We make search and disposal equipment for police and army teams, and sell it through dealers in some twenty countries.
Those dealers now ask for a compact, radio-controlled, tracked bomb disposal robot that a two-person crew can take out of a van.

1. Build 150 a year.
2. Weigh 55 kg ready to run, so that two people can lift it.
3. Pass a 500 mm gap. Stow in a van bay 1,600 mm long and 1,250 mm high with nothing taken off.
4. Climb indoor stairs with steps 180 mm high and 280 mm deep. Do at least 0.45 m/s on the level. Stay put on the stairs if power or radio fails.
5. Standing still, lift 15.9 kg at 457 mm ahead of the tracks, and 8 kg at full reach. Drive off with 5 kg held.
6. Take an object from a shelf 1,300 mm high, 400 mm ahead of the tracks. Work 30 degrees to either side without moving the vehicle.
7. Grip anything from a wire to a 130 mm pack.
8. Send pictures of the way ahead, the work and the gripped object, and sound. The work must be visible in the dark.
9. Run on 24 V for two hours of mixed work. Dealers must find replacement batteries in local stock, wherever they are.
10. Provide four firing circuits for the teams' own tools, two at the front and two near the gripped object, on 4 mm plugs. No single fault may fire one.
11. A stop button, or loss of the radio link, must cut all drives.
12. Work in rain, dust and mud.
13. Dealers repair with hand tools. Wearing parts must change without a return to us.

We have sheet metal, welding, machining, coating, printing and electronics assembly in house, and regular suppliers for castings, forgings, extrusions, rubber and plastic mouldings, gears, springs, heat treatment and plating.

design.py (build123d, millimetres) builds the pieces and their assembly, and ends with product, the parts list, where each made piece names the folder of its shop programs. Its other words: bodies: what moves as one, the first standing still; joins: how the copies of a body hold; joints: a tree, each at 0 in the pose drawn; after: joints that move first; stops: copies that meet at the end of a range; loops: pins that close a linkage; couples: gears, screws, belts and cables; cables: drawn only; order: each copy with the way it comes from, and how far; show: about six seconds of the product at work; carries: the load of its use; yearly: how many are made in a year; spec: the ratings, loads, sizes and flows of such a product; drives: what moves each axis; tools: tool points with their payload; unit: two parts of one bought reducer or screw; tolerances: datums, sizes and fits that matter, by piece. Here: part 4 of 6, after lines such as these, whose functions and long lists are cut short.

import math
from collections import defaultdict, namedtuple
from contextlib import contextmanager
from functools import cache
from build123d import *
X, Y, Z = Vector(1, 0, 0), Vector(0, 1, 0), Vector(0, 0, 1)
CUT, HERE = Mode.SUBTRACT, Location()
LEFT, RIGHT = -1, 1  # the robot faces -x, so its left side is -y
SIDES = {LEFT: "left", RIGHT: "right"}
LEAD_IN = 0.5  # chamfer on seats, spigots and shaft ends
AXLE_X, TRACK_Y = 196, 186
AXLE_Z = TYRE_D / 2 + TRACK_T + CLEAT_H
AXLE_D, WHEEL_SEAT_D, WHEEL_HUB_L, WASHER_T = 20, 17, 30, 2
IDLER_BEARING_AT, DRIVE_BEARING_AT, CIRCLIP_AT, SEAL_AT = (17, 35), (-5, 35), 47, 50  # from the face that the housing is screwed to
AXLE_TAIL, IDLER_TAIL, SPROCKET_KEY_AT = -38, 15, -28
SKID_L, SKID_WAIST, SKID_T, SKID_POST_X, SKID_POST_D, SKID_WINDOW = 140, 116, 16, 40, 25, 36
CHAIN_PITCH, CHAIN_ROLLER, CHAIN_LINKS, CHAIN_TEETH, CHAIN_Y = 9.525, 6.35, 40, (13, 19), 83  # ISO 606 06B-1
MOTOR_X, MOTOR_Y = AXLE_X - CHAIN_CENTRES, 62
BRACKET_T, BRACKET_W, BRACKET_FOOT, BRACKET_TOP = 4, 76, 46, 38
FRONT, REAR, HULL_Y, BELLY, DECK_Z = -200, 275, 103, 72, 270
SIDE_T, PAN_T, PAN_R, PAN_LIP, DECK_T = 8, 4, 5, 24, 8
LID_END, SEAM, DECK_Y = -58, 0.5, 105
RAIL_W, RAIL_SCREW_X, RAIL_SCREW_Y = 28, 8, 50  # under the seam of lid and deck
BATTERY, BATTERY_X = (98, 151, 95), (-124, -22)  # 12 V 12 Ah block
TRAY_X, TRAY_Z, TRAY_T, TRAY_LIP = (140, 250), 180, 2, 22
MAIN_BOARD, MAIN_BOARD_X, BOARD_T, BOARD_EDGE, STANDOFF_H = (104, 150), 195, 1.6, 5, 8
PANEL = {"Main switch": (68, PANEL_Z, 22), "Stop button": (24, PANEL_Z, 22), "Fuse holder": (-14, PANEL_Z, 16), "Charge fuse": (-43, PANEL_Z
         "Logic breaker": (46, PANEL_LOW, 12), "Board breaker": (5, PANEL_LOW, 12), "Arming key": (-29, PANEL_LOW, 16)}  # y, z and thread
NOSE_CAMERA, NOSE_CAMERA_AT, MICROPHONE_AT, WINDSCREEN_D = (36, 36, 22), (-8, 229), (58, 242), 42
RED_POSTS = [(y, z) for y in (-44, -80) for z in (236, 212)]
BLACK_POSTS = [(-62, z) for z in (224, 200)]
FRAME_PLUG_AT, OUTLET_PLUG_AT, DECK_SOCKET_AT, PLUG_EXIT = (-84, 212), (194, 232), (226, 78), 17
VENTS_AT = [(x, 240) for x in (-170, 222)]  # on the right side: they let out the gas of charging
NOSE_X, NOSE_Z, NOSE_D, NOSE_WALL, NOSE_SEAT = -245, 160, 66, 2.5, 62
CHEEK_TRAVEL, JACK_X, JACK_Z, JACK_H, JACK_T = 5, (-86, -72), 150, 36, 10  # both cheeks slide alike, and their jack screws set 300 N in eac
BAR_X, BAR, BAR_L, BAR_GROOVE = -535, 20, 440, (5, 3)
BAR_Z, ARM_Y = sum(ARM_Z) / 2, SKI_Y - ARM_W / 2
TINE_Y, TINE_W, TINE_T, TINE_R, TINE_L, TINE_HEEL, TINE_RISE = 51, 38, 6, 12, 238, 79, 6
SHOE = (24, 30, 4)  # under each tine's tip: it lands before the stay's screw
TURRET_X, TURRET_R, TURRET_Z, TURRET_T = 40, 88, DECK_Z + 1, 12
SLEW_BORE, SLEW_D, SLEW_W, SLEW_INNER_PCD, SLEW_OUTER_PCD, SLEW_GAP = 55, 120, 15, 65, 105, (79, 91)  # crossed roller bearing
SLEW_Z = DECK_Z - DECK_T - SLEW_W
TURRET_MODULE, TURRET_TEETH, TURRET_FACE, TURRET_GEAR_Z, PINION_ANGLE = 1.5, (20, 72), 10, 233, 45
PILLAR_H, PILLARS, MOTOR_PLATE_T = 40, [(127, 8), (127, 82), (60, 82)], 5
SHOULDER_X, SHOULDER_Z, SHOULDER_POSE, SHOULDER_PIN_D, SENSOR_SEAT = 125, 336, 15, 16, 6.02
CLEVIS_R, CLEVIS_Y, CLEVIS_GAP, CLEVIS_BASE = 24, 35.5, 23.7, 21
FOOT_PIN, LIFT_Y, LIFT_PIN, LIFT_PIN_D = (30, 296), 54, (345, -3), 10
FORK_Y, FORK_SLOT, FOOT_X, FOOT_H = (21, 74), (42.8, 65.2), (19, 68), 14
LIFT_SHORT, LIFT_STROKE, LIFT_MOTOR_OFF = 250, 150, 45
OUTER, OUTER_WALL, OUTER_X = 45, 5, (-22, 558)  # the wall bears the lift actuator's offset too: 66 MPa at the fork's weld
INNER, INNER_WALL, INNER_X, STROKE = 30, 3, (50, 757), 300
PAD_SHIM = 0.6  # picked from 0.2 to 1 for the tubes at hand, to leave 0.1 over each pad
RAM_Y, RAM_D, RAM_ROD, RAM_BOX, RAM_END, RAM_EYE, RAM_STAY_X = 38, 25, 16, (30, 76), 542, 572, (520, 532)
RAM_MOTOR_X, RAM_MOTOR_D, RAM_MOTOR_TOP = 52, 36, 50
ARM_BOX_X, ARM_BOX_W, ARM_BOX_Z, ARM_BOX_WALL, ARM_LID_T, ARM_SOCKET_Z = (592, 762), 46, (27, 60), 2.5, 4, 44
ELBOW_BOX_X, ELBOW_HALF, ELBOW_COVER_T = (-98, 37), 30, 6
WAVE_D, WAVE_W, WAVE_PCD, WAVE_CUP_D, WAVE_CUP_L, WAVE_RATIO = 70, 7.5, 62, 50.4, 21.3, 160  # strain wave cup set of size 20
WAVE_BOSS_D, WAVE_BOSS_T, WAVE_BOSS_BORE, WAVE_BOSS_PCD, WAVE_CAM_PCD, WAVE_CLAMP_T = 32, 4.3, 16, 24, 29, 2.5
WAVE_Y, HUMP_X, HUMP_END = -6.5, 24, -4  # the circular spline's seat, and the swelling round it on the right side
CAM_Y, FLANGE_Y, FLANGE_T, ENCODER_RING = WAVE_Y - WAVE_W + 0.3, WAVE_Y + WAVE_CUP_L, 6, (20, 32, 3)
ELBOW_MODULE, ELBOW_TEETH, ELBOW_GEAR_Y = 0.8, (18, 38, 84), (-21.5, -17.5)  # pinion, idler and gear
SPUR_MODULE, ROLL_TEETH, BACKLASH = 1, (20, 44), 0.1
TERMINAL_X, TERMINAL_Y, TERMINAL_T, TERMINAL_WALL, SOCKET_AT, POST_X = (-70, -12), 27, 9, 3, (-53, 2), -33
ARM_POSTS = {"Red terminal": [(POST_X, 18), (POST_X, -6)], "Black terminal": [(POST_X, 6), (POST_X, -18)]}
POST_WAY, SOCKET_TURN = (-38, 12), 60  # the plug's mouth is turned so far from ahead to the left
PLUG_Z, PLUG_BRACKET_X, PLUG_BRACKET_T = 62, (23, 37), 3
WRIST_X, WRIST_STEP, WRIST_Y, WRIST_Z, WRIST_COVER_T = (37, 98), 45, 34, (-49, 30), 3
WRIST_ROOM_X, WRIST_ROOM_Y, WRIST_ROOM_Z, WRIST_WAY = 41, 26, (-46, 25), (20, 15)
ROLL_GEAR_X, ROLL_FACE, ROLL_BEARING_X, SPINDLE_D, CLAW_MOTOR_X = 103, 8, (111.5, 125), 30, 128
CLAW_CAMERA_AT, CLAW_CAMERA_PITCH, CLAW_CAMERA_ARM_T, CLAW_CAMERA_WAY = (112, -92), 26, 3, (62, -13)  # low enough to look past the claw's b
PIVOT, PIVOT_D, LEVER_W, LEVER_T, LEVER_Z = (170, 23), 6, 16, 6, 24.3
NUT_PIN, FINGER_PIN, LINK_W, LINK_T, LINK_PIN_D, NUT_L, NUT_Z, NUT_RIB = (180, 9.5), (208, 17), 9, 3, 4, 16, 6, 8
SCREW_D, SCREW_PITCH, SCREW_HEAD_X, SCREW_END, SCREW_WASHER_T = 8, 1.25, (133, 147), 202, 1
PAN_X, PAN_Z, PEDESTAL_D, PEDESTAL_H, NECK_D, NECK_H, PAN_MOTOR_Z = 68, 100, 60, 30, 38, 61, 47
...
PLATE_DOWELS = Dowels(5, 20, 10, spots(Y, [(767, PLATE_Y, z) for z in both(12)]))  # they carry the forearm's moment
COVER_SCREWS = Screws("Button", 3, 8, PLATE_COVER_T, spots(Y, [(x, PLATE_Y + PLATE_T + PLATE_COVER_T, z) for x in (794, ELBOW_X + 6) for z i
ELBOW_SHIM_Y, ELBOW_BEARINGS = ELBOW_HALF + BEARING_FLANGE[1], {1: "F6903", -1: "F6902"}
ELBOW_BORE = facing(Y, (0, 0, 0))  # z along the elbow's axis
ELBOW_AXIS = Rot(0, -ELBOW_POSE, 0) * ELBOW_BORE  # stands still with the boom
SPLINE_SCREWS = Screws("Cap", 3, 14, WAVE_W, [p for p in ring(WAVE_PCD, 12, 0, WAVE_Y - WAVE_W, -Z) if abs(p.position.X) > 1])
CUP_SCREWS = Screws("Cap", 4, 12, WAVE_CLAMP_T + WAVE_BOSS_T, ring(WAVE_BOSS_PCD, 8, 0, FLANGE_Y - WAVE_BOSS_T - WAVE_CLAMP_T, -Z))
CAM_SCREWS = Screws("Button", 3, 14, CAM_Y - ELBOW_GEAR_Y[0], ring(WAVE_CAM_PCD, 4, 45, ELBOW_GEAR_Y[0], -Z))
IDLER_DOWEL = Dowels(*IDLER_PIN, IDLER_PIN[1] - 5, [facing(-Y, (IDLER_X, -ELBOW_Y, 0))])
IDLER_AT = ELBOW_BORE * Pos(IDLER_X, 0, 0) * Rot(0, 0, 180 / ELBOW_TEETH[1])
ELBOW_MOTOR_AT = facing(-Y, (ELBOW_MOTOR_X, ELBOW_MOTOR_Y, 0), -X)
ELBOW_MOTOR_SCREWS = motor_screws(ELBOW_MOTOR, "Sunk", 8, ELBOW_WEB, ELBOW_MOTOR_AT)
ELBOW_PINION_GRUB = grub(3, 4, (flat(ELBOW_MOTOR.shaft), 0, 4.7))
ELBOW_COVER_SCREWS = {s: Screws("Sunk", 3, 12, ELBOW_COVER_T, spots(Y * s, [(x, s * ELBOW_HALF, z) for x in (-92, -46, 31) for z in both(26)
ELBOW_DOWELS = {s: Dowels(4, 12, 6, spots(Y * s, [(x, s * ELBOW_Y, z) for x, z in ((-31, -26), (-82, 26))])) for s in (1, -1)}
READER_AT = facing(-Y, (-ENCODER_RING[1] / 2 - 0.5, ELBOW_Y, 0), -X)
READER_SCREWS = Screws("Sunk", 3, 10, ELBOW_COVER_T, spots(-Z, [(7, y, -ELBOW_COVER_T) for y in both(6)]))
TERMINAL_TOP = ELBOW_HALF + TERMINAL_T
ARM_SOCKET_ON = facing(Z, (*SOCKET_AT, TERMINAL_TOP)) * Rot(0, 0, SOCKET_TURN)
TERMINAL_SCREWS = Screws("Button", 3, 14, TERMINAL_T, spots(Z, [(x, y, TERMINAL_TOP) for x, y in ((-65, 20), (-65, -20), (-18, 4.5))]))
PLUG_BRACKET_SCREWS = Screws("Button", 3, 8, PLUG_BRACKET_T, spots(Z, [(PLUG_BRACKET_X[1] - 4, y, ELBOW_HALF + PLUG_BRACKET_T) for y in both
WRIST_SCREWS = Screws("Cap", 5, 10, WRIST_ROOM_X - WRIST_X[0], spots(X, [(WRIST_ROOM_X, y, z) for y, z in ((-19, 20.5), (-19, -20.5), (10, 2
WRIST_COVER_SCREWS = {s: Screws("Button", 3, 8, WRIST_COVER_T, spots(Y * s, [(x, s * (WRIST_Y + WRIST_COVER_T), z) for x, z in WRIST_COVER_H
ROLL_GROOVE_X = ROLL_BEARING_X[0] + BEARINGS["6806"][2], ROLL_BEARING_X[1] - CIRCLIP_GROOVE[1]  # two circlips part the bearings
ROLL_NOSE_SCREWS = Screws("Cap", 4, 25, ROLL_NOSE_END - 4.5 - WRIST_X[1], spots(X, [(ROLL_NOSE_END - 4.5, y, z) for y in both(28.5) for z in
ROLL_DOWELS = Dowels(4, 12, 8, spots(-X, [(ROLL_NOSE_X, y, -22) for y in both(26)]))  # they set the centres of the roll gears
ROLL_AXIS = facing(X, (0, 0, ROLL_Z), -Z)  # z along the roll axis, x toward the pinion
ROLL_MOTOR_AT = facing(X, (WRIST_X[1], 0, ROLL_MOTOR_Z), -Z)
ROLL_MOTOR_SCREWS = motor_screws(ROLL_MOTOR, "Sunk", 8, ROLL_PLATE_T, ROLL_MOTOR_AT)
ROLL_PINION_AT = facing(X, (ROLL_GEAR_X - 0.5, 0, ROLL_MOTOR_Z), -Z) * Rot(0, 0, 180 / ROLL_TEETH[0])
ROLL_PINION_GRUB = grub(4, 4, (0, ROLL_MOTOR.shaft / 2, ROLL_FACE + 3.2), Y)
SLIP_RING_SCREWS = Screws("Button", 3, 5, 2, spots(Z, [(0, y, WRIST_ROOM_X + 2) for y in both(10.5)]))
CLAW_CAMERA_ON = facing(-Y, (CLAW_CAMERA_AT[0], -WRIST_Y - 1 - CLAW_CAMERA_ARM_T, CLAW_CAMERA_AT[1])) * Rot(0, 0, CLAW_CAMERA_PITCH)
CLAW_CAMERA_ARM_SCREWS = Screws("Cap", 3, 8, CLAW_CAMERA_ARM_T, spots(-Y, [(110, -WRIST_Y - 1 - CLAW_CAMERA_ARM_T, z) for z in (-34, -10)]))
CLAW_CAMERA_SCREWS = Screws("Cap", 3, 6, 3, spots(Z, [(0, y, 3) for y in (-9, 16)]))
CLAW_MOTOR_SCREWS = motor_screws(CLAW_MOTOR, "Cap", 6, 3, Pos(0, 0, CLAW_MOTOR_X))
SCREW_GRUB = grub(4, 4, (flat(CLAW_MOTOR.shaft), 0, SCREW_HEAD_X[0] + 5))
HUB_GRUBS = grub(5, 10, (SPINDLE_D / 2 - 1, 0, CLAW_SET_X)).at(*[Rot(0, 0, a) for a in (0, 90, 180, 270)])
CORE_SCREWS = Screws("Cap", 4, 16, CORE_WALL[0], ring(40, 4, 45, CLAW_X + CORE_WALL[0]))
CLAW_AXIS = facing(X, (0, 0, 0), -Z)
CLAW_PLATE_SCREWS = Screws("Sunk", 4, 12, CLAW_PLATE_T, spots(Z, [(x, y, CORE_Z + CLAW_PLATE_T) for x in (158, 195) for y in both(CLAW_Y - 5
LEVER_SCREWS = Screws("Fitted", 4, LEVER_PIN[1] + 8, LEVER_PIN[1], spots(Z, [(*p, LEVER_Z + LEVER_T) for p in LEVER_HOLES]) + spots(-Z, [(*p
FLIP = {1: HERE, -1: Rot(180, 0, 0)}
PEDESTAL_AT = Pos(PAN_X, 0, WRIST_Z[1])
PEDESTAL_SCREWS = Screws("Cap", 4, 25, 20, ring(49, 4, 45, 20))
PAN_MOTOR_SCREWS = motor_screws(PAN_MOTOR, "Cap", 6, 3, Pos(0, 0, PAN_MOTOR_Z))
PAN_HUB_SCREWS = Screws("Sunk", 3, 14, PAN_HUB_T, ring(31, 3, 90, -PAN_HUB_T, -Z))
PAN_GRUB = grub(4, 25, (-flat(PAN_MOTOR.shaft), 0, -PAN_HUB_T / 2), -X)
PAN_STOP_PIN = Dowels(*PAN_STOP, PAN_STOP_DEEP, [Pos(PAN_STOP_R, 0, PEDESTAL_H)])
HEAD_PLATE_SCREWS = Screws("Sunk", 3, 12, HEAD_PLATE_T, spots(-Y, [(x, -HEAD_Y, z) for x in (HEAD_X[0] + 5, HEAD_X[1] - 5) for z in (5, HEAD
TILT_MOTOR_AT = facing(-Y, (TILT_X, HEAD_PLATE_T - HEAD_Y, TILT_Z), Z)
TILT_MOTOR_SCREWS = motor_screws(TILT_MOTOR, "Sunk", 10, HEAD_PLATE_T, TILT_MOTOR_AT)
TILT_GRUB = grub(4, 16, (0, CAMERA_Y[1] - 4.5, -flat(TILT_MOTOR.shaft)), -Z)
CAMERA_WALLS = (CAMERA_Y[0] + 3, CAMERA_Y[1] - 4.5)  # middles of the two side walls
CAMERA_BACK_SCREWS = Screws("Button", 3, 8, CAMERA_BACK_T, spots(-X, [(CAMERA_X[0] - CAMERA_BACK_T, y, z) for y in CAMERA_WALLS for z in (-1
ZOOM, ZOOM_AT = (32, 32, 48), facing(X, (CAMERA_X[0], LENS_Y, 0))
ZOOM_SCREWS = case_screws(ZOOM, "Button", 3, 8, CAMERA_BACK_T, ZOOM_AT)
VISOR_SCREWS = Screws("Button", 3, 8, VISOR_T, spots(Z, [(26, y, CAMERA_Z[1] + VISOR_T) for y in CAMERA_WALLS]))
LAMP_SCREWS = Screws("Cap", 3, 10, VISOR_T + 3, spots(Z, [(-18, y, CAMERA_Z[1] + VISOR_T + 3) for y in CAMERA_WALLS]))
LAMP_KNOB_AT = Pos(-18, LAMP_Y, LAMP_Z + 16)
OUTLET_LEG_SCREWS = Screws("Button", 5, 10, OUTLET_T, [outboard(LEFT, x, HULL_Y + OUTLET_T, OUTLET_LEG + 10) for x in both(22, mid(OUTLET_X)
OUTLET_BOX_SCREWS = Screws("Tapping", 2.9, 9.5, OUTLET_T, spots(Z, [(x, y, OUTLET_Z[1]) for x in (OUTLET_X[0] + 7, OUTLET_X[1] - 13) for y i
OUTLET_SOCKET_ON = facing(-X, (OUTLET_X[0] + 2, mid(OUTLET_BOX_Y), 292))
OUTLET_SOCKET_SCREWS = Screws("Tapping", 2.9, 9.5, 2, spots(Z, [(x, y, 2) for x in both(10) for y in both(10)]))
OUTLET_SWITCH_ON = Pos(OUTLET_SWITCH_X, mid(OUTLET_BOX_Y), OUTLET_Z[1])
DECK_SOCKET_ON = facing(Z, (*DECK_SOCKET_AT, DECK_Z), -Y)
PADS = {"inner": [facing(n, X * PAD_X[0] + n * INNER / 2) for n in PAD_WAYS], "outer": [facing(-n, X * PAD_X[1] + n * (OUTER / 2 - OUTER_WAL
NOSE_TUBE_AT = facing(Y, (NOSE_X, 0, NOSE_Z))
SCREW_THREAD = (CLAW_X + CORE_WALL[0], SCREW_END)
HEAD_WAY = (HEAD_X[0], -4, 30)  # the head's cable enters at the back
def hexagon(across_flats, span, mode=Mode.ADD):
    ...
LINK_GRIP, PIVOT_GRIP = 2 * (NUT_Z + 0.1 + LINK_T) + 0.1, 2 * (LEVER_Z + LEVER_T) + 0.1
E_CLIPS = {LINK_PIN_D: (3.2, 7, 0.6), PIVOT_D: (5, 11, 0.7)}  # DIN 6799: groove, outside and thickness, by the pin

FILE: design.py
def make_flexspline():
    rim, inside = WAVE_Y - WAVE_W, WAVE_CUP_D - 1.8
    with BuildPart() as cup:
        lathe((WAVE_BOSS_BORE, FLANGE_Y), (WAVE_BOSS_D, FLANGE_Y), (WAVE_BOSS_D, FLANGE_Y - 0.3), (WAVE_CUP_D, FLANGE_Y - 0.3, 2), (WAVE_CUP_D, rim), (inside, rim),
              (inside, FLANGE_Y - 1.2, 1.5), (WAVE_BOSS_D, FLANGE_Y - 1.2), (WAVE_BOSS_D, FLANGE_Y - WAVE_BOSS_T), (WAVE_BOSS_BORE, FLANGE_Y - WAVE_BOSS_T))
        drill(CUP_SCREWS)
    return cup.part


def make_wave_generator():  # the cam with its thin ball bearing
    bore, d = SEATS["6702"], WAVE_CUP_D - 2.1
    with BuildPart() as cam:
        lathe((bore, CAM_Y), (d - 9, CAM_Y), (d - 9, CAM_Y + 1), (d - 4, CAM_Y + 1), (d - 4, CAM_Y), (d, CAM_Y), (d, WAVE_Y, LEAD_IN), (bore, WAVE_Y))
        tap(CAM_SCREWS, WAVE_Y - CAM_Y)
    return cam.part


def make_encoder_reader():
    with BuildPart() as reader:
        block((0, 14), both(9.5), (0, 6), 2)
        tap(READER_SCREWS, 6)
    return reader.part


def make_slewing_ring(outer):
    top = SLEW_Z + SLEW_W
    with BuildPart() as part:
        if outer:
            lathe((SLEW_D, SLEW_Z, 0.6), (SLEW_D, top, 0.6), (SLEW_GAP[1], top), (SLEW_GAP[1], top - 0.5), (SLEW_GAP[0] + 0.1, top - 0.5), (SLEW_GAP[0] + 0.1, SLEW_Z + 0.5), (SLEW_GAP[1], SLEW_Z + 0.5), (SLEW_GAP[1], SLEW_Z))
            drill(SLEW_SCREWS, SLEW_W - SLEW_SCREWS.grip)
        else:
            lathe((SLEW_BORE, SLEW_Z, 0.6), (SLEW_GAP[0], SLEW_Z), (SLEW_GAP[0], top), (SLEW_BORE, top, 0.6))
            tap(TURRET_SCREWS, SLEW_W)
    return part.part


LIFT_PISTON = (60, 68)  # with the rod drawn in


def make_lift_actuator():  # a hexagon on the motor's end winds it by hand
    end = LIFT_PISTON[1] + LIFT_STROKE
    with BuildPart() as case:
        slab(outline((-10.5, -10.5, 10.5), (10.5, -10.5, 10.5), (10.5, 16), (-10.5, 16)), "X", both(11))
        slab(wrapped((0, 0, 24), (LIFT_MOTOR_OFF, 0, 24)), "Z", (16, 56))
        rod(46, "Z", (56, 146), (LIFT_MOTOR_OFF, 0))
        rod(12, "Z", (146, 152), (LIFT_MOTOR_OFF, 0))
        rod(36, "Z", (56, end + 6))
        rod(28.1, "Z", (LIFT_PISTON[0], end), mode=CUT)
        rod(22.1, "Z", (end, end + 6), mode=CUT)
        rod(LIFT_PIN_D + 0.05, "X", both(11), mode=CUT)
    return case.part


def make_lift_rod():
    with BuildPart() as piston:
        lathe((0, LIFT_PISTON[0]), (28, LIFT_PISTON[0]), (28, LIFT_PISTON[1]), (22, LIFT_PISTON[1]), (22, LIFT_SHORT + 11, 3), (0, LIFT_SHORT + 11))
        rod(LIFT_PIN_D + 0.05, "X", both(12), (0, LIFT_SHORT), mode=CUT)
    return piston.part


RAM_PISTON = (RAM_END - STROKE - 22, RAM_END - STROKE - 10)


def make_telescope_actuator():
    axis = (RAM_Y, 0)
    with BuildPart() as case:
        block(RAM_BOX, (OUTER / 2, OUTER / 2 + RAM_BOX_W), both(17), 5, "Y")
        rod(RAM_D, "X", (RAM_BOX[1], RAM_END), axis)
        rod(20.1, "X", (RAM_PISTON[0], RAM_PISTON[1] + STROKE), axis, mode=CUT)
        rod(RAM_ROD + 0.1, "X", (RAM_PISTON[1], RAM_END), axis, mode=CUT)
        drill(RAM_SCREWS)
    return case.part


def make_telescope_motor():  # with the lever that frees its brake
    d, top, axis = RAM_MOTOR_D, RAM_MOTOR_TOP, Pos(RAM_MOTOR_X, RAM_Y + 3, 0)
    lever = axis * Pos(0, 0, top) * Rot(0, 0, -38)
    with BuildPart() as can:
        lathe((0, 17), (d - 3, 17), (d - 3, top - 5), (d, top - 5), (d, top), (d - 2, top), (d - 2, top + 9, 2), (0, top + 9), at=axis)
        extrude(lever * (across("Y", -3) * outline((6, 5), (66, 19), (66, 25), (6, 12))), 6, dir=heading(lever, Y))
    return can.part


def make_telescope_rod():
    with BuildPart() as piston:
        rod(20, "X", RAM_PISTON, (RAM_Y, 0))
        rod(RAM_ROD, "X", (RAM_PISTON[1], RAM_EYE), (RAM_Y, 0))
        block(both(10, RAM_EYE), both(RAM_ROD / 2, RAM_Y), both(9), 8, "Y")
        rod(8.1, "Y", both(RAM_ROD / 2, RAM_Y), (RAM_EYE, 0), mode=CUT)
    return piston.part


def make_angle_sensor():
    with BuildPart() as sensor:
        slab(wrapped((-17, 0, 5), (0, -4, 10), (17, 0, 5), (0, 4, 10)), "Z", (0, 3))
        lathe((0, 3), (27, 3), (27, 15, 1.5), (0, 15))
        rod(6.1, "Z", (0, 8), mode=CUT)
        drill(SENSOR_SCREWS)
    return sensor.part


def make_rod(d, span):
    with BuildPart() as part:
        rod(d, "Z", span)
    return part.part


def make_slip_ring():
    with BuildPart() as stator:
        slab(wrapped((0, -10.5, 3.5), (1, 0, 6), (0, 10.5, 3.5), (-1, 0, 6)), "Z", (WRIST_ROOM_X, WRIST_ROOM_X + 2))
        rod(12.5, "Z", (WRIST_ROOM_X + 2, WRIST_ROOM_X + 17))
        rod(5.1, "Z", (WRIST_ROOM_X + 8, WRIST_ROOM_X + 17), mode=CUT)
        drill(SLIP_RING_SCREWS)
    return stator.part


def make_battery():
    with BuildPart() as battery:
        block(both(BATTERY[0] / 2), both(BATTERY[1] / 2), (0, BATTERY[2]), 3)
        chamfer(battery.edges().group_by(Axis.Z)[-1], 1.5)
        for x in both(30):
            block(both(3.2, x), both(5, 62), (BATTERY[2], BATTERY[2] + 5))  # 6.3 mm tabs
    return battery.part


def make_module(size, screw, fins=0):
    """A cased unit that stands on z = 0, with a tapped hole in each corner."""
    with BuildPart() as case:
        block(both(size[0] / 2), both(size[1] / 2), (0, size[2]), 2)
        for k in range(fins):
            block(both(1.5, (k - (fins - 1) / 2) * 7), both(size[1]), (size[2] - 8, size[2]), mode=CUT)
        holes(screw, 7, spots(-Z, [(x, y, 0) for x, y in case_holes(size)]))
    return case.part


def make_zoom_camera():
    with BuildPart() as camera:
        add(make_module(ZOOM, 3))
        lathe((0, ZOOM[2]), (27, ZOOM[2]), (27, 65), (22, 65), (21, 62), (0, 63))
    return camera.part


def make_nose_camera():
    with BuildPart() as camera:
        lathe((0, 0), (24.8, 0), (24.8, NOSE_CAMERA[2] - 4), (12.6, NOSE_CAMERA[2] - 4), (12.6, NOSE_CAMERA[2] - 1), (9, NOSE_CAMERA[2] - 1), (0, NOSE_CAMERA[2] - 2))
    return camera.part


def make_claw_camera():
    with BuildPart() as camera:
        block(both(7), (-13, 20), (0, 3), 2)
        block((-14, 8), (-5, 12), (3, 24), 2, "X")
        rod(10, "X", (8, 12), (3.5, 16))
        rod(3, "X", (8, 10), (-1.5, 7), (8.5, 7))  # two LEDs
        drill(CLAW_CAMERA_SCREWS)
    return camera.part


def make_lamp():
    foot, (rear, front) = CAMERA_Z[1] + VISOR_T, LAMP_X
    seams = [(LAMP_D - deep, x + wide) for x in (rear + 27, front - 8) for wide, deep in ((0, 0), (0, 1), (0.8, 1), (0.8, 0))]
    bezel = [(LAMP_D - 7, front), (LAMP_D - 7, front - 0.8), (LAMP_D - 5, front - 0.8), (LAMP_D - 5, front - 2.3)]
    with BuildPart() as lamp:
        lathe((0, rear - 12), (22, rear - 12), (LAMP_D - 4, rear), (LAMP_D - 4, rear + 16), (LAMP_D, rear + 17), *seams, (LAMP_D, front, 1), *bezel, (0, front - 2.3), at=facing(X, (0, LAMP_Y, LAMP_Z)))
        block((-23, -13), (CAMERA_WALLS[0] - 3.5, CAMERA_WALLS[1] + 3.5), (foot, foot + 3), 2)
        rod(10, "Z", (foot + 3, LAMP_Z + 16), (-18, LAMP_Y))
        lathe((0, 0), (8, 0), (15, 4), (15, 11, 3), (0, 11), at=LAMP_KNOB_AT)
        drill(LAMP_SCREWS)
    return lamp.part


def make_lamp_glass():
    with BuildPart() as glass:
        rod(LAMP_D - 5, "X", (LAMP_X[1] - 2.3, LAMP_X[1] - 0.8), (LAMP_Y, LAMP_Z))
    return glass.part


def make_panel_part(d, behind, *front):
    """A switch, socket or post that is held in a panel by a nut: its thread, and its front as (diameter, height)."""
    with BuildPart() as part:
        lathe((0, -behind), (d, -behind, 0.5), (d, 0), *front, (0, front[-1][1]))
    return part.part


def make_main_switch():
    with BuildPart() as switch:
        add(make_panel_part(22, 38, (32, 0), (32, 8, 2)))
        block(both(4), both(15), (8, 22), 3)
    return switch.part


def make_stop_button():
    return make_panel_part(22, 38, (29, 0), (29, 8), (18, 8), (18, 15), (40, 15), (40, 24, 4))


def make_fuse_holder():
    return make_panel_part(16, 38, (21, 0), (21, 3), (17, 3), (17, 14, 1))


def make_socket():
    return make_panel_part(16, 14, (20, 0), (20, 2), (16, 2), (16, 7), (13, 7), (13, 1))


def make_breaker():
    return make_panel_part(12, 20, (16, 0), (16, 3), (9, 3), (9, 11, 2))


def make_arming_key():
    with BuildPart() as switch:
        add(make_panel_part(16, 21, (21, 0), (21, 4, 1)))
        block(both(1.2), both(4), (4, 10))
        rod(20, "X", both(1.2), (0, 18))
    return switch.part


def make_outlet_socket():
    with BuildPart() as socket:
        add(make_socket())
        block(both(13.5), both(13.5), (0, OUTLET_SOCKET_SCREWS.grip), 3)
        drill(OUTLET_SOCKET_SCREWS)
    return socket.part


def make_outlet_switch():
    with BuildPart() as switch:
        add(make_panel_part(12, 16, (16, 0), (16, 3), (11, 3), (11, 9, 1)))
        lathe((0, 0), (4, 0), (6, 46, 1.5), (0, 46), at=Pos(0, 0, 6) * Rot(0, 25, 0))
    return switch.part


def make_binding_post():
    return make_panel_part(8, 14, (12, 0), (12, 4), (6, 4), (6, 6), (12, 6), (11, 17, 1), (4, 17), (4, 8))


def make_terminal():
    return make_panel_part(4, 7, (10, 0), (10, 3), (5, 3), (5, 5), (10, 5), (9, 17, 1), (4, 17), (4, 8))


def make_head_plug():
    return make_panel_part(22, 8, (32, 0), (32, 8), (29, 8), (29, 10), (35, 10), (35, 24, 1), (30, 24), (30, 30), (16, 38))


def make_angle_plug(d, behind):
    """A keyed panel socket with its right-angle plug, whose cable leaves along x."""
    with BuildPart() as plug:
        add(make_panel_part(d, behind, (d + 5, 0), (d + 5, 2), (d, 2), (d, 4), (d + 3, 4), (d + 3, 10), (d - 2, 10), (d - 2, PLUG_EXIT + 8, 1)))
        rod(d / 2 + 2, "X", (0, d / 2 + 5), (0, PLUG_EXIT))
    return plug.part


def make_coax_socket():
    return make_panel_part(8, 8, (12, 0), (12, 3), (8, 3), (8, 7), (11, 7), (11, 15, 1), (5, 19))


def make_microphone():
    return make_panel_part(8, 12, (14, 0), (14, 7), (9, 7), (9, 30))


def make_windscreen():
    with BuildPart() as ball:
        with Locations((0, 0, 8 + WINDSCREEN_D / 2)):
            Sphere(WINDSCREEN_D / 2)
        rod(7, "Z", (0, 30), mode=CUT)  # grips the stalk of 9
    return ball.part


def make_cable_gland():
    with BuildPart() as gland:
        lathe((0, -8), (12, -8), (12, 5.5), (16.8, 5.5), (16.7, 16), (12, 22), (0, 22))
        hexagon(15, (0, 3.5))
        rod(7.2, "Z", (-8, 22), mode=CUT)
    return gland.part


def make_grommet(d, long):
    """A rubber sleeve that lines a cable's hole of that diameter."""
    with BuildPart() as sleeve:
        lathe((d - 2, 1), (d + 2.5, 1), (d + 2.5, 0), (d + 0.2, 0), (d + 0.2, -long, 0.5), (d - 2, -long))
    return sleeve.part


def make_vent():
    return make_panel_part(12, SIDE_T, (17, 0), (17, 3), (15, 3), (15, 7, 1))


def make_tie_mount(d):
    with BuildPart() as mount:
        block(both(8), both(8), (0, 1.5), 1)
        block(both(4), both(d / 2 + 3), (1.5, d + 3), 2, "X")
        rod(d + 0.2, "X", both(4), (0, d / 2 + 1.8), mode=CUT)
    return mount.part


def make_harness_clamp():
    with BuildPart() as clamp:
        block(both(7), both(15), (0, 4), 3)
        block(both(7), both(6), (0, 9), 3, "X")
        rod(5.4, "X", both(7), (0, 3), mode=CUT)
        drill(CLAMP_SCREWS)
    return clamp.part


def make_whip_base():
    return make_panel_part(10, 9, (29, 0), (29, 6), (22, 22), (14, 44), (12, 62))


def make_whip():
    with BuildPart() as whip:
        lathe((0, 62), (8, 62), (8, 86, 2), (2.6, 86), (2.6, WHIP_L - 6), (5, WHIP_L - 5), (5, WHIP_L, 1.5), (0, WHIP_L))
    return whip.part


def make_whip_coil():
    with BuildPart() as coil:
        lathe((2.6, 274), (8, 280), (11, 296), (11, 324), (8, 338), (2.6, 344))
    return coil.part


def make_mast_spring():
    turns = [(22 + 10 * math.sin(math.pi * (k + 0.5) / 11), 16 + 7 * k) for k in range(11)]
    return make_panel_part(8, 14, (24, 0), (24, 8), (16, 10), *[p for d, z in turns for p in ((d - 8, z - 2.5), (d, z - 1), (d, z + 1), (d - 8, z + 2.5))], (16, 92), (18, 98))


def make_mast():
    with BuildPart() as mast:
        lathe((0, 98), (17, 98), (17, 122), (23, 126), (23, MAST_L - 30), (0, MAST_L - 30))
    return mast.part


def make_mast_cap():
    with BuildPart() as cap:
        lathe((0, MAST_L - 30), (16, MAST_L - 30), (15, MAST_L, 4), (0, MAST_L))
    return cap.part


def make_thrust_bearing(turning):  # 8 x 16 x 5: the shaft's washer with the balls, and the seat's washer
    with BuildPart() as washer:
        if turning:
            lathe((SCREW_D, 0), (15.8, 0), (15.8, 3.5), (SCREW_D, 3.5))
        else:
            lathe((SCREW_D + 0.2, 3.5), (16, 3.5), (16, 5), (SCREW_D + 0.2, 5))
    return washer.part


# ======== Assembly: every copy gets its place, its body and its step
AT, BODIES, JOINS, STEPS, SCREW_SIZES, DOWEL_SIZES = defaultdict(list), defaultdict(list), [], [[]], {}, {}


def xyz(v):
    return [round(c, 5) for c in v]


def step(copies, frame, *moves):
    """A step of assembly; the moves lead from the place outward."""
    moves = [heading(frame, m) for m in moves]
    way = {"path": [xyz(m) for m in moves]} if len(moves) > 1 else {"from": xyz(moves[0].normalized()), "travel": round(moves[0].length, 1)} if moves else {"in_place": "wound"}
    STEPS[-1].append({"put": copies, **way})


@contextmanager
def group(name, frame, *moves):
    """What is put together on the bench, and then goes in as one."""
    STEPS.append([])
    yield
    steps = STEPS.pop()
    STEPS[-1].append({"group": name, "steps": steps})
    step(["@" + name], frame, *moves)


class Link(namedtuple("Link", "body frame")):
    """A body, and the frame in which its pieces are placed."""

    def at(self, place):
        return Link(self.body, self.frame * place)

    def copy(self, name):
        AT[name].append(self.frame)
        BODIES[self.body].append(f"{name}-{len(AT[name])}")
        return BODIES[self.body][-1]

    def put(self, name, *moves, **joins):
        copy = self.copy(name)
        step([copy], self.frame, *moves)
        JOINS.extend([copy, other, how] for how, other in joins.items())
        return copy

    def each(self, name, places, travel, *then):
        """Copies that come in along their own z, one step for each direction."""
        for way in dict.fromkeys(tuple(xyz(heading(p, Z))) for p in places):
            step([self.at(p).copy(name) for p in places if tuple(xyz(heading(p, Z))) == way], self.frame, Vector(way) * travel, *then)

    def screw(self, *patterns, clear=4, then=()):
        for p in patterns:
            name = f"{p.kind} screw {'M' * (p.kind != 'Tapping')}{p.d}x{p.length}"
            SCREW_SIZES[name] = p[:3]
            self.each(name, p.places, p.length + clear, *then)

    def bolt(self, pattern, clear=4, nut="Lock nut", washer=None, t=0):
        self.screw(pattern, clear=clear)
        for name, depth in [(washer, pattern.grip)] * bool(washer) + [(nut, pattern.grip + t)]:
            self.nuts(f"{name} M{pattern.d}", pattern.down(depth), pattern.length - pattern.grip + 2)

    def clinch(self, pattern, t, sheet):
        """Clinch nuts on the far side of a sheet t thick."""
        for p in pattern.down(pattern.grip + t):
            self.at(p * Rot(180, 0, 0)).put(f"Clinch nut M{pattern.d}", Z * 4, press=sheet)

    def dowel(self, dowels, piece):
        """Dowels, pressed into the piece named."""
        name = f"Dowel {dowels.d}x{dowels.length}"
        DOWEL_SIZES[name] = dowels[:2]
        for p in dowels.places:
            self.at(p * Pos(0, 0, -dowels.deep)).put(name, Z * (dowels.length + 6), press=piece)

    def pin(self, name, d, grip):
        """A clevis pin about z = 0, and its clip."""
        self.at(Pos(0, 0, grip / 2)).put(name, Z * (grip + 20))
        self.at(Pos(0, 0, -grip / 2 - E_CLIPS[d][2] - 0.02) * Rot(0, 0, -90)).put(name + " clip", -X * E_CLIPS[d][1])

    def nuts(self, name, faces, travel):
        self.each(name, [p * Rot(180, 0, 0) for p in faces], travel)

    def panel(self, name, places, d, wall, room=40):
        """Switches, posts or sockets, each with its nut behind the panel."""
        self.each(name, places, 45)
        self.nuts(f"Panel nut M{d}", [p * Pos(0, 0, -wall) for p in places], room)

    def unit(self, fixed, link, moving, *moves):
        """The fixed parts of a bought unit, and its moving one."""
        copies = [*map(self.copy, fixed.split(", ")), link.copy(moving)]
        step(copies, self.frame, *moves)
        return copies

    def bearing(self, size, body, *moves):
        return self.unit(f"Outer ring {size}", Link(body, self.frame), f"Inner ring {size}", *moves)

    def motor(self, name, body, *moves, turn=0):
        return self.unit(name, Link(body, self.frame * Rot(0, 0, turn)), name + " shaft", *moves)


def pressed(*pairs):
    JOINS.extend([a, b, "press"] for a, b in pairs)


hull, frame, turret = Link("hull", HERE), Link("front frame", HERE), Link("turret", HERE)
boom, inner_boom, forearm = Link("boom", BOOM), Link("inner boom", BOOM), Link("forearm", FOREARM)
claw, head, camera = Link("claw", CLAW), Link("head", HEAD), Link("camera", CAMERA)
SPROCKET_GRUBS = grub(5, 6, (0, DRIVE_MOTOR.shaft / 2, -9), Y), grub(6, 8, (0, AXLE_D / 2, -11), Y)
SPROCKET_AT = {s: (outboard(s, MOTOR_X, CHAIN_Y, AXLE_Z) * Rot(0, 0, MOTOR_PHASE), outboard(s, AXLE_X, CHAIN_Y, AXLE_Z) * Rot(0, 0, AXLE_PHASE)) for s in SIDES}


def fit_axle(place, body, kind, bearings, screws, clear):
    """A housing with its axle, two bearings, circlip and seal."""
    fixed = hull.at(place)
    with group(body + " hub", place, Z * 60):
        housing = fixed.put("Drive housing" if kind == "Drive" else "Axle housing", Z * 60)
        with group(body + " axle", place, Z * 110):
            shaft = Link(body, place).at(Rot(0, 0, AXLE_PHASE)).put(kind + " axle", Z * 60)
            for z, way in zip(bearings, (-Z, Z)):
                outer, inner = fixed.at(Pos(0, 0, z)).bearing("6004", body, way * 80)
                pressed((outer, housing), (inner, shaft))
        fixed.at(Pos(0, 0, CIRCLIP_AT)).put("Circlip", Z * 60)
        fixed.at(Pos(0, 0, SEAL_AT)).put("Shaft seal", Z * 60, press=housing)
    hull.screw(screws.at(place), clear=clear)
    return shaft


def fit_key(link, shaft, d, width, length, z):
    return link.at(Pos(d / 2 - key_depth(width), 0, z)).put(f"Key {width}x{length}", X * 8, press=shaft)


def fit_wheel(place, body, shaft, shoulder):
    wheel, end = Link(body, place * Rot(0, 0, AXLE_PHASE)), shoulder + WHEEL_HUB_L
    fit_key(wheel, shaft, WHEEL_SEAT_D, 5, 22, end - WHEEL_HUB_L / 2 - 1)
    middle = wheel.at(Pos(0, 0, end - WHEEL_HUB_L / 2))
    middle.unit("Wheel rim", middle, "Tyre", Z * 80)
    wheel.at(Pos(0, 0, end)).put("Large washer M8", Z * 30)
    wheel.screw(Screws("Hex", 8, 16, WASHER_T, [Pos(0, 0, end + WASHER_T)]))


def build_hull():
    pan = hull.put("Hull pan", Z * 100)
    sides = [hull.put(f"{side.title()} hull side", Y * s * 60, weld=pan) for s, side in SIDES.items()]
    rail = hull.put("Hull rail", Z * 30)
    JOINS.extend([rail, side, "weld"] for side in sides)
    hull.each("Vent", [outboard(RIGHT, x, HULL_Y, z) for x, z in VENTS_AT], 20)
    hull.at(NOSE_CAMERA_ON).put("Nose camera", Z * 30)
    hull.at(NOSE_CAMERA_ON).put("Nose camera shell", Z * 30)
    hull.screw(NOSE_CAMERA_SCREWS.at(NOSE_CAMERA_ON), clear=40)
    for name, places in (("Microphone", [MICROPHONE_AT]), ("Red post", RED_POSTS), ("Black post", BLACK_POSTS)):
        hull.panel(name, spots(-X, [(FRONT, *p) for p in places]), 8, PAN_T)
    hull.at(AT["Microphone"][0]).put("Windscreen", Z * 30, press="Microphone-1")
    hull.put("Nose strip", -X * 20)
    hull.screw(STRIP_SCREWS)
    hull.each("Bulkhead plug", BULKHEADS_ON.values(), 20)
    hull.at(CLAMP_ON).put("Harness clamp", Z * 20)
    hull.screw(CLAMP_SCREWS.at(CLAMP_ON))


def build_track_drive(s):
    body, place = f"{SIDES[s]} rear wheel", REAR_AXLE[s]
    large = Link(body, SPROCKET_AT[s][1])
    shaft = fit_axle(place, body, "Drive", DRIVE_BEARING_AT, FLANGE_SCREWS, 4)
    fit_key(Link(body, place * Rot(0, 0, AXLE_PHASE)), shaft, AXLE_D, 6, 16, SPROCKET_KEY_AT + 1)
    large.put("Axle sprocket", -Z * 30)
    large.screw(SPROCKET_GRUBS[1], then=[-Z * 30])


def fit_drive_motor(s):
    small = Link(f"{SIDES[s]} motor", SPROCKET_AT[s][0])
    with group(f"{SIDES[s]} drive", HERE, -X * 20, Z * 220):  # the brake goes under the pan's rear lip
        bracket = hull.at(BRACKET_AT[s]).put("Motor bracket", Z * 60)
        hull.clinch(BRACKET_SCREWS.at(BRACKET_AT[s]), BRACKET_T, bracket)
        hull.at(DRIVE_AT[s]).motor("Drive motor", small.body, -Z * 40, turn=MOTOR_PHASE - 180)
        hull.screw(DRIVE_SCREWS[s])
        small.put("Motor sprocket", Z * 30)
        small.screw(SPROCKET_GRUBS[0])
    hull.each("Large washer M6", BRACKET_SCREWS.at(BRACKET_AT[s]).down(LARGE_WASHERS[6][2]), 10)
    hull.screw(BRACKET_SCREWS.at(BRACKET_AT[s]))
    hull.at(outboard(s, MOTOR_X, CHAIN_Y, AXLE_Z)).put("Chain")

def build_electrics():
    opening = (FRONT + PAN_LIP + LID_END - RAIL_W / 2) / 2
    for name, place in zip(("rear", "front"), STRAP_AT[::-1]):
        with group(name + " battery", HERE, *[X * (opening - place.position.X)] * (name == "rear"), Z * 200):
            battery = hull.at(Pos(place.position)).put("Battery", Z * 110)
            if name == "rear":
                hull.at(place).put("Foam buffer", -X * 20, glue=battery)
        with group(name + " strap", HERE, Z * 200):
            strap = hull.at(place).put("Battery strap", Z * 60)
            hull.at(place).put("Foam pad", -Z * 110, glue=strap)
        hull.screw(STRAP_SCREWS.at(place))
    for name, (y, z, d) in PANEL.items():
        hull.panel(name, [facing(X, (REAR, y, z))], d, PAN_T)
    with group("board tray", HERE, -X * 16, Z * 100):
        tray = hull.put("Board tray", Z * 60)
        hull.clinch(TRAY_SCREWS[LEFT], TRAY_T, tray)
        hull.clinch(TRAY_SCREWS[RIGHT], TRAY_T, tray)
        for place in MAIN_BOARD_SCREWS.at(MAIN_BOARD_AT).down(BOARD_T + STANDOFF_H + TRAY_T):
            hull.at(place).put("Standoff", -Z * 15, press=tray)
        hull.at(MAIN_BOARD_AT).put("Main board", Z * 30)
        hull.screw(MAIN_BOARD_SCREWS.at(MAIN_BOARD_AT))
    hull.screw(*TRAY_SCREWS.values())
    for s in SIDES:
        hull.at(CONTROLLER_ON[s]).put("Motor controller", X * 20, Y * s * 90)
        hull.screw(CONTROLLER_SCREWS[s])
    hull.at(CONTACTOR_ON).put("Contactor", -Y * 90)
    hull.screw(CONTACTOR_SCREWS)
    hull.at(MINUS_BAR_ON).put("Minus bar", -Y * 90)
    hull.screw(MINUS_BAR_SCREWS)
    hull.at(LIMITER_ON).put("Firing resistor", Y * 90)
    hull.screw(LIMITER_SCREWS)
    with group("outlet", HERE, -Y * 60):
        hull.put("Outlet box", Z * 60)
        hull.at(OUTLET_SOCKET_ON).put("Outlet socket", Z * 30)
        hull.screw(OUTLET_SOCKET_SCREWS.at(OUTLET_SOCKET_ON))
        with group("outlet hood", HERE, Z * 100):
            hull.put("Outlet hood", Z * 100)
            hull.panel("Outlet switch", [OUTLET_SWITCH_ON], 12, OUTLET_T, 20)
        hull.screw(OUTLET_BOX_SCREWS)
    hull.screw(OUTLET_LEG_SCREWS)


def fit_cheek(s):
    with group(f"{SIDES[s]} cheek", HERE, Y * s * 60):
        cheek = hull.put(f"{SIDES[s].title()} nose cheek", Z * 60)
        hull.at(facing(-Y * s, (NOSE_X, s * HULL_Y, NOSE_Z))).put("Nose bush", Z * 20, press=cheek)
        fit_axle(FRONT_AXLE[s], f"{SIDES[s]} front wheel", "Idler", IDLER_BEARING_AT, HOUSING_SCREWS, 32)
        if s == LEFT:
            hull.at(TORQUE_HUB_AT).put("Torque hub", Z * 30)
            hull.screw(TORQUE_SCREWS.at(TORQUE_HUB_AT))
        else:
            hull.at(FRAME_CLAMP_ON).put("Harness clamp", Z * 20)
            hull.screw(CLAMP_SCREWS.at(FRAME_CLAMP_ON))
    hull.each("Large washer M6", CHEEK_SCREWS[s].down(LARGE_WASHERS[6][2]), 10)
    hull.screw(CHEEK_SCREWS[s])
    jack = hull.at(JACK_AT[s])
    jack.put("Jack block", Z * 20)
    jack.screw(JACK_SCREWS, JACK)
    jack.each("Lock nut M5", [facing(X, (JACK_X[1], 0, JACK_T / 2))], 20)


def build_front_frame():
    with group("front frame", HERE, Y * 260):
        frame.at(CAP_AT[LEFT]).put("Nose cap", Z * 60)
        frame.at(CAP_AT[LEFT]).motor("Frame motor", "hull", -Z * 60)
        frame.screw(FRAME_MOTOR_SCREWS.at(CAP_AT[LEFT]))
        frame.at(NOSE_TUBE_AT).put("Nose tube", Z * 180)
        frame.at(CAP_AT[RIGHT]).put("Nose cap", Z * 30)
        frame.screw(TUBE_SCREWS.at(*CAP_AT.values()))
        for s, side in SIDES.items():
            frame.put(f"{side.title()} ski", Y * s * 60)
            frame.screw(SKI_SCREWS.at(CAP_AT[s]))
            frame.at(BLOCK_AT[s]).put("Frame block", Z * 80)
            frame.screw(BLOCK_SCREWS.at(BLOCK_AT[s]))
            frame.at(ARM_AT[s]).put("Frame arm", Z * s * -60)
            frame.screw(BLOCK_BOLT.at(BLOCK_AT[s]), SKI_PINS[s])
        frame.at(Pos(BAR_X, 0, BAR_Z)).put("Crossbar", -X * 40)
        frame.screw(BAR_SCREWS)
        for s in SIDES:
            frame.at(CORNER_AT[s]).put("Corner plate", Z * s * 30)
            frame.screw(CORNER_SCREWS[s])
            tine = frame.at(TINE_AT[s]).put("Tine", -X * 40)
            frame.at(TINE_AT[s] * BLADE * facing(-Z, (SHOE[0] / 2 + 2 - TINE_L, 0, -TINE_T / 2))).put("Tine shoe", Z * 20, glue=tine)
            frame.bolt(TINE_BOLT._replace(kind="Lever" if s == RIGHT else "Button").at(TINE_AT[s]), nut="Wing nut", washer="Wave washer", t=0.5)
        frame.at(STAY_AT).put("Tine stay", -Z * 60)
        frame.bolt(STAY_BOLT.at(STAY_AT), nut="Wing nut", washer="Wave washer", t=0.5)
        frame.screw(STAY_SCREW)
    hull.screw(TORQUE_GRUB.at(TORQUE_HUB_AT))


def fit_track(s):
    side = SIDES[s]
    hull.each("Skid post", [outboard(s, x, HULL_Y, AXLE_Z) for x in both(SKID_POST_X)], 30)
    hull.at(SKID_AT[s]).put("Track skid", Z * 40)
    hull.each("Large washer M8", SKID_SCREWS.at(SKID_AT[s]).down(WASHER_T), 10)
    hull.screw(SKID_SCREWS.at(SKID_AT[s]))
    fit_wheel(REAR_AXLE[s], f"{side} rear wheel", f"Drive axle-{NUMBER[s]}", REAR_SEAT)
    fit_wheel(FRONT_AXLE[s], f"{side} front wheel", f"Idler axle-{NUMBER[s]}", FRONT_SEAT)
    belt = hull.at(Pos(0, s * TRACK_Y, AXLE_Z) * Rot(90, 0, 0))  # goes on with the cheeks slid back and the tyres let down
    with group(f"{side} track", belt.frame):
        belt.put("Track", overmould=belt.put("Track carcass", Z * 80))


def build_deck():
    hull.put("Hull gasket", Z * 60)
    with group("deck", HERE, Z * 120):
        deck = hull.put("Deck", Z * 60)
        hull.panel("Harness socket", [DECK_SOCKET_ON], 16, DECK_T, 20)
        hull.at(TURRET).unit("Slewing ring", turret.at(TURRET), "Slewing ring inner", -Z * 30)
        hull.screw(SLEW_SCREWS.at(TURRET))
        hull.each("Pillar", spots(-Z, [(*p, DECK_Z - DECK_T) for p in PILLARS]), 50)
        hull.screw(PILLAR_TOP_SCREWS)
        hub = turret.at(TURRET).put("Turret hub", Z * 50)
        hull.at(Pos(TURRET_X, 0, DECK_Z - DECK_T)).put("Turret seal", Z * 30, press=deck)
        turret.at(TURRET).put("Harness seal", Z * 20, press=hub)
        with group("turret", HERE, Z * 30):
            plate = turret.put("Turret plate", Z * 60)
            clevis = turret.put("Shoulder clevis", Z * 30)
            turret.dowel(CLEVIS_DOWELS, clevis)
            turret.screw(CLEVIS_SCREWS)
            for s in SIDES:
                turret.at(facing(-Y * s, (SHOULDER_X, s * CLEVIS_GAP, SHOULDER_Z))).put("Shoulder bush", Z * 14, press=clevis)
        turret.screw(TURRET_SCREWS.at(TURRET))
        turret.put("Lift foot", Z * 30)
        turret.dowel(FOOT_DOWEL, plate)
        turret.screw(FOOT_SCREWS)
        turret.at(TURRET).put("Turret gear", -Z * 30)
        turret.screw(GEAR_SCREWS.at(TURRET))
        with group("turret drive", HERE, -Z * 50):
            hull.put("Turret motor plate", Z * 60)
            hull.at(TURRET_MOTOR_AT).motor("Turret motor", "turret pinion", -Z * 40, turn=PINION_ANGLE + 90 - 180 / TURRET_TEETH[0])
            hull.screw(TURRET_MOTOR_SCREWS)
            Link("turret pinion", TURRET_PINION_AT).put("Turret pinion", Z * 30)
            Link("turret pinion", TURRET_PINION_AT).screw(TURRET_PINION_GRUB)
        hull.screw(PILLAR_FOOT_SCREWS)
        turret.put("Turret hood", Z * 40)
        turret.screw(HOOD_SCREWS)
        for place in TURRET_TIES:
            turret.at(place).put("Tie mount", Z * 20, glue=plate)
    hull.screw(DECK_SCREWS)


def fit_pad(link, place, tube, *moves):
    with group(f"pad {len(AT['Slide pad']) + 1}", link.frame * place, *moves):
        pressed((link.at(place * Pos(0, 0, PAD_SHIM)).put("Slide pad", Z * 10), tube))
        link.at(place).put("Pad shim", -Z * 10)


def build_boom():
    tube = boom.put("Outer boom", Z * 60)
    for name, way in (("Boom saddle", Z), ("Lift fork", -Y), ("Ram stay", Y)):
        boom.put(name, way * 40, weld=tube)
    for place in PADS["outer"]:
        fit_pad(boom, place, tube, Z * 3, X * 50)
    with group("inner boom", BOOM, -X * 800):
        slider = inner_boom.put("Inner boom", Z * 60)
        for place in PADS["inner"]:
            fit_pad(inner_boom, place, slider, Z * 10)
    boom.put("Boom wiper", X * 220, glue=tube)
    boom.put("Boom plug", -X * 110)
    boom.screw(PLUG_SCREWS)
    inner_boom.at(facing(Y, (RAM_EYE, INNER_WALL - INNER / 2, 0))).put("Ram spacer", Z * 50)
    boom.unit("Telescope actuator, Telescope motor", inner_boom, "Telescope rod", -X * 620)
    boom.screw(RAM_SCREWS)
    inner_boom.bolt(RAM_BOLT)
    inner_boom.put("Elbow block", X * 60)
    inner_boom.bolt(ELBOW_BLOCK_BOLTS)
    box = inner_boom.put("Arm box", Z * 40)
    inner_boom.each("Box spacer", spots(-Z, [(p.position.X, 0, INNER / 2 - INNER_WALL) for p in ARM_BOX_BOLTS.places]), 40)
    inner_boom.bolt(ARM_BOX_BOLTS)
    for name, d, place in zip(("Arm socket", "Harness socket"), (22, 16), ARM_SOCKETS):
        inner_boom.panel(name, [place], d, ARM_BOX_WALL, 11)
    inner_boom.at(ARM_BOARD_AT).put("Arm board", Z * 40)
    inner_boom.screw(ARM_BOARD_SCREWS.at(ARM_BOARD_AT))
    inner_boom.put("Arm box lid", Z * 30)
    inner_boom.screw(ARM_LID_SCREWS)
    for place in BOX_TIES:
        inner_boom.at(place).put("Tie mount", Z * 20, glue=box)
    for place in BOOM_TIES[1:]:
        boom.at(place).put("Tie mount", Z * 20, glue=tube)


def close_elbow(s, side, housing, shaft):
    """A side of the elbow's box is dowelled and screwed on, and takes its bearing."""
    size, end = ELBOW_BEARINGS[s], lambda y: facing(Y * s, (0, s * y, 0))
    forearm.dowel(ELBOW_DOWELS[s], housing)
    forearm.screw(ELBOW_COVER_SCREWS[s])
    outer, inner = forearm.at(end(ELBOW_SHIM_Y - BEARINGS[size][2])).bearing(size, "inner boom", Z * 30)
    pressed((outer, side), (inner, shaft))
    Link("inner boom", FOREARM * end(ELBOW_SHIM_Y)).put(f"Elbow shim {BEARINGS[size][0]}", Z * 20)


def build_elbow():
    fixed, axle, cam = forearm.at(ELBOW_BORE), Link("inner boom", FOREARM * ELBOW_AXIS), Link("wave generator", FOREARM * ELBOW_BORE)
    pinion_on = Link("elbow pinion", FOREARM * ELBOW_MOTOR_AT)
    housing = forearm.put("Elbow housing", Z * 60)
    with group("elbow shaft", axle.frame, -Z * 80):
        shaft = axle.put("Elbow shaft", Z * 60)
        axle.at(Pos(0, 0, FLANGE_Y + FLANGE_T)).put("Encoder ring", Z * 40, glue=shaft)
        axle.put("Flexspline", -Z * 70)
        axle.put("Flexspline clamp", -Z * 70)
        axle.screw(CUP_SCREWS, clear=20)
    fixed.put("Circular spline", -Z * 50)
    fixed.screw(SPLINE_SCREWS)
    with group("elbow motor", FOREARM, Y * 60):
        forearm.at(ELBOW_MOTOR_AT).motor("Elbow motor", pinion_on.body, -Z * 40)
        pinion_on.put("Elbow pinion", Z * 20)
        pinion_on.screw(ELBOW_PINION_GRUB)
    forearm.screw(ELBOW_MOTOR_SCREWS)
    forearm.at(Pos(*POST_WAY, ELBOW_HALF)).put("Elbow grommet", Z * 12, press=housing)
    with group("terminal plate", FOREARM, Z * 20):
        forearm.put("Terminal plate", Z * 20)
        forearm.panel("Arm socket", [ARM_SOCKET_ON], 22, TERMINAL_WALL, 14)
        for name, places in ARM_POSTS.items():
            forearm.panel(name, spots(Z, [(*p, TERMINAL_TOP) for p in places]), 4, TERMINAL_WALL, 10)
    forearm.screw(TERMINAL_SCREWS)
    with group("elbow cover", FOREARM, Y * 40):
        cover = forearm.put("Elbow cover", Y * 40)
        forearm.at(READER_AT).put("Encoder reader", Z * 20)
        forearm.screw(READER_SCREWS.at(READER_AT))
    close_elbow(1, cover, housing, shaft)
    with group("wave generator", cam.frame, -Z * 60):
        gear = cam.put("Elbow gear", Z * 60)
        generator = cam.put("Wave generator", Z * 20)
        cam.screw(CAM_SCREWS)
        for seat_in, z, way in ((gear, ELBOW_GEAR_Y[0], -Z), (generator, WAVE_Y - BEARINGS["6702"][2], Z)):
            outer, inner = cam.at(Pos(0, 0, z)).bearing("6702", axle.body, way * 20)
            pressed((outer, seat_in), (inner, shaft))
    axle.at(Pos(0, 0, BEARINGS["F6902"][2] - ELBOW_SHIM_Y)).put("Elbow spacer", -Z * 30)
    Link("elbow idler", FOREARM * IDLER_AT).put("Elbow idler", -Z * 30)
    lid = forearm.put("Elbow lid", -Y * 30)
    close_elbow(-1, lid, housing, shaft)
    forearm.dowel(IDLER_DOWEL, lid)
    forearm.put("Plug bracket", Z * 20)
    forearm.screw(PLUG_BRACKET_SCREWS)
    place = facing(-X, (PLUG_BRACKET_X[0], 0, PLUG_Z), Z)
    forearm.at(place).put("Head plug", Z * 10, X * 40)
    forearm.nuts("Panel nut M22", [place * Pos(0, 0, -PLUG_BRACKET_T)], 12)


def build_wrist():
    axis = FOREARM * ROLL_AXIS
    fixed, spindle, lead = Link("forearm", axis), Link("claw", axis), Link("claw screw", axis)
    housing = forearm.put("Wrist housing", X * 40)
    forearm.screw(WRIST_SCREWS)
    forearm.at(facing(X, (WRIST_ROOM_X, *WRIST_WAY))).put("Wrist grommet", Z * 70, press=housing)
    forearm.at(facing(-Z, (*CLAW_CAMERA_WAY, WRIST_Z[0]))).put("Camera grommet", Z * 10, press=housing)
    fixed.unit("Slip ring", spindle, "Slip ring rotor", Z * 70)
    fixed.screw(SLIP_RING_SCREWS)
    with group("roll drive", FOREARM, X * 70):
        forearm.put("Roll motor plate", X * 60)
        forearm.at(ROLL_MOTOR_AT).motor("Roll motor", "roll pinion", -Z * 30, turn=180 / ROLL_TEETH[0])
        forearm.screw(ROLL_MOTOR_SCREWS)
        Link("roll pinion", FOREARM * ROLL_PINION_AT).put("Roll pinion", Z * 20)
        Link("roll pinion", FOREARM * ROLL_PINION_AT).screw(ROLL_PINION_GRUB)
    with group("roll spindle", FOREARM, X * 70):
        shaft = spindle.put("Roll spindle", Z * 60)
        with group("claw drive", axis, -Z * 110):
            spindle.at(Pos(0, 0, CLAW_MOTOR_X)).motor("Claw motor", lead.body, Z * 60)
            lead.put("Claw screw", Z * 20)
            lead.screw(SCREW_GRUB)
        spindle.screw(CLAW_MOTOR_SCREWS)
        rear = fixed.at(Pos(0, 0, ROLL_BEARING_X[0])).bearing("6806", "claw", Z * 100)
        with group("roll nose", FOREARM, X * 110):
            nose = forearm.put("Roll nose", X * 60)
            forearm.dowel(ROLL_DOWELS, nose)
            for x, way in ((ROLL_GROOVE_X[0], -Z), (ROLL_BEARING_X[1] - CIRCLIP[1], Z)):
                fixed.at(Pos(0, 0, x)).put("Circlip", way * 30)
        for outer, inner in (rear, fixed.at(Pos(0, 0, ROLL_BEARING_X[1])).bearing("6806", "claw", Z * 90)):
            pressed((outer, nose), (inner, shaft))
    forearm.screw(ROLL_NOSE_SCREWS)
    for s, screws in WRIST_COVER_SCREWS.items():
        forearm.at(Pos(0, s * (WRIST_Y + WRIST_COVER_T / 2), 0)).put("Wrist cover", Y * s * 20)
        forearm.screw(screws)
    forearm.put("Claw camera arm", -Y * 20)
    forearm.screw(CLAW_CAMERA_ARM_SCREWS)
    forearm.at(CLAW_CAMERA_ON).put("Claw camera", Z * 20)
    forearm.screw(CLAW_CAMERA_SCREWS.at(CLAW_CAMERA_ON))
    spindle.put("Claw hub", Z * 80)
    spindle.screw(HUB_GRUBS)
    lead.at(Pos(0, 0, SCREW_HEAD_X[1])).unit("Thrust bearing", spindle.at(Pos(0, 0, SCREW_HEAD_X[1])), "Thrust bearing seat", Z * 60)


def build_claw():
    claw.put("Claw core", X * 60)
    claw.screw(CORE_SCREWS.at(CLAW_AXIS))
    wall = CLAW * CLAW_AXIS * Pos(0, 0, SCREW_THREAD[0])  # a washer and a nut take the thrust of opening, and set the screw's end play
    Link("claw", wall).put("Thrust washer", Z * 60)
    Link("claw screw", wall * Pos(0, 0, SCREW_WASHER_T + 0.05)).put("Lock nut M8", Z * 60)
    Link("claw nut", CLAW).put("Claw nut", X * 40)
    for s, side in FINGERS.items():
        links = Link(f"{side} links", CLAW * FLIP[s])
        finger = Link(f"{side} finger", links.frame)
        with group(f"{side} finger", links.frame, Z * 70):
            finger.put("Finger liner", -Y * 20, glue=finger.put("Finger", X * 40))
        for z in both(NUT_Z + 0.1 + LINK_T / 2):
            links.at(Pos(*NUT_PIN, z) * Rot(0, 0, bearing_of(Vector(FINGER_PIN) - Vector(NUT_PIN)))).put("Claw link", Z * math.copysign(30, z))
        for pin in (NUT_PIN, FINGER_PIN):
            links.at(Pos(*pin)).pin("Link pin", LINK_PIN_D, LINK_GRIP)
    for flip in FLIP.values():
        claw.at(flip).put("Claw plate", Z * 20)
    claw.screw(CLAW_PLATE_SCREWS.at(*FLIP.values()))
    for s, side in FINGERS.items():
        finger = Link(f"{side} finger", CLAW * FLIP[s])
        for z in both(LEVER_Z + LEVER_T / 2):
            finger.at(Pos(0, 0, z)).put("Finger lever", Z * math.copysign(20, z))
        finger.screw(LEVER_SCREWS)
        claw.at(Pos(PIVOT[0], s * PIVOT[1])).pin("Finger pivot", PIVOT_D, PIVOT_GRIP)

def build_head():
    base = forearm.at(PEDESTAL_AT)
    with group("pedestal", base.frame, Z * 30):
        pedestal = base.put("Pedestal", Z * 60)
        base.dowel(PAN_STOP_PIN, pedestal)
        base.at(Pos(0, 0, PAN_MOTOR_Z)).motor("Pan motor", "head", -Z * 80, turn=180)
        base.screw(PAN_MOTOR_SCREWS)
    base.screw(PEDESTAL_SCREWS)
    with group("head", HEAD, Z * 30):
        housing = head.put("Head housing", Z * 60)
        head.at(facing(-X, HEAD_WAY)).put("Head grommet", Z * 10, press=housing)
        hub = head.put("Pan hub", -Z * 20)
        head.screw(PAN_HUB_SCREWS)
        outer, inner = base.at(Pos(0, 0, NECK_H - BEARINGS["6804"][2])).bearing("6804", "head", -Z * 20)
        pressed((inner, hub))
        JOINS.append([outer, pedestal, "glue"])  # retaining compound
        with group("tilt drive", HEAD, -Y * 40):
            head.put("Head plate", Y * 60)
            head.at(TILT_MOTOR_AT).motor("Tilt motor", "camera", -Z * 20, turn=TILT_TURN)
            head.screw(TILT_MOTOR_SCREWS)
        head.screw(HEAD_PLATE_SCREWS)
        with group("camera", CAMERA, -Y * 20):
            camera.put("Camera shell", Z * 60)
            with group("zoom camera", CAMERA, -X * 70):
                back = camera.put("Camera back", X * 60)
                camera.at(facing(-X, (CAMERA_X[0] - CAMERA_BACK_T, LENS_Y, 0))).put("Camera grommet", Z * 10, press=back)
                camera.at(ZOOM_AT).put("Zoom camera", Z * 20)
                camera.screw(ZOOM_SCREWS)
            camera.put("Visor", Z * 20)
            camera.screw(CAMERA_BACK_SCREWS, VISOR_SCREWS)
            camera.unit("Lamp", camera, "Lamp glass", Z * 20)
            camera.screw(LAMP_SCREWS)
        camera.screw(TILT_GRUB)
    head.screw(PAN_GRUB)


def fit_elbow_plate(s):
    plate = inner_boom.at(PLATE_AT[s])
    plate.put("Elbow plate", Y * 30)
    plate.dowel(PLATE_DOWELS, "Elbow block-1")
    plate.screw(PLATE_SCREWS)


def build_arm():
    with group("arm", HERE, Z * 80):
        build_boom()
        fit_elbow_plate(-1)
        with group("forearm", BOOM, Y * 120):
            build_elbow()
            build_wrist()
            build_claw()
            build_head()
        fit_elbow_plate(1)
        for place in (PLATE_AT[-1], PLATE_AT[1]):
            cover = inner_boom.at(place).put("Elbow plate cover", Y * 20)
            inner_boom.screw(COVER_SCREWS.at(place))
        for place in PLATE_TIES:
            inner_boom.at(place).put("Wide tie mount", Z * 20, glue=cover)
    pin = boom.at(facing(Y, (0, 0, 0), -X))
    with group("shoulder pin", pin.frame, Z * 80):
        pin.put("Shoulder pin", Z * 80)
        turret.at(SENSOR_AT).unit("Angle sensor", Link("boom", SENSOR_AT), "Angle sensor shaft", Z * 20)
        pin.screw(SENSOR_GRUB)
    boom.screw(PIN_GRUB)
    turret.screw(SENSOR_SCREWS.at(SENSOR_AT))
    Link("lift actuator", LIFT_AT).unit("Lift actuator", Link("lift rod", LIFT_AT * Pos(0, 0, LIFT_OUT)), "Lift rod", -Y * 70)
    turret.at(facing(Y, (FOOT_PIN[0], FORK_Y[1], FOOT_PIN[1]))).put("Shoulder screw", Z * 55)
    boom.at(facing(-Y, (LIFT_PIN[0], -FORK_Y[1], LIFT_PIN[1]))).put("Shoulder screw", Z * 55)
    boom.at(BOOM_TIES[0]).put("Tie mount", Z * 10, glue="Outer boom-1")
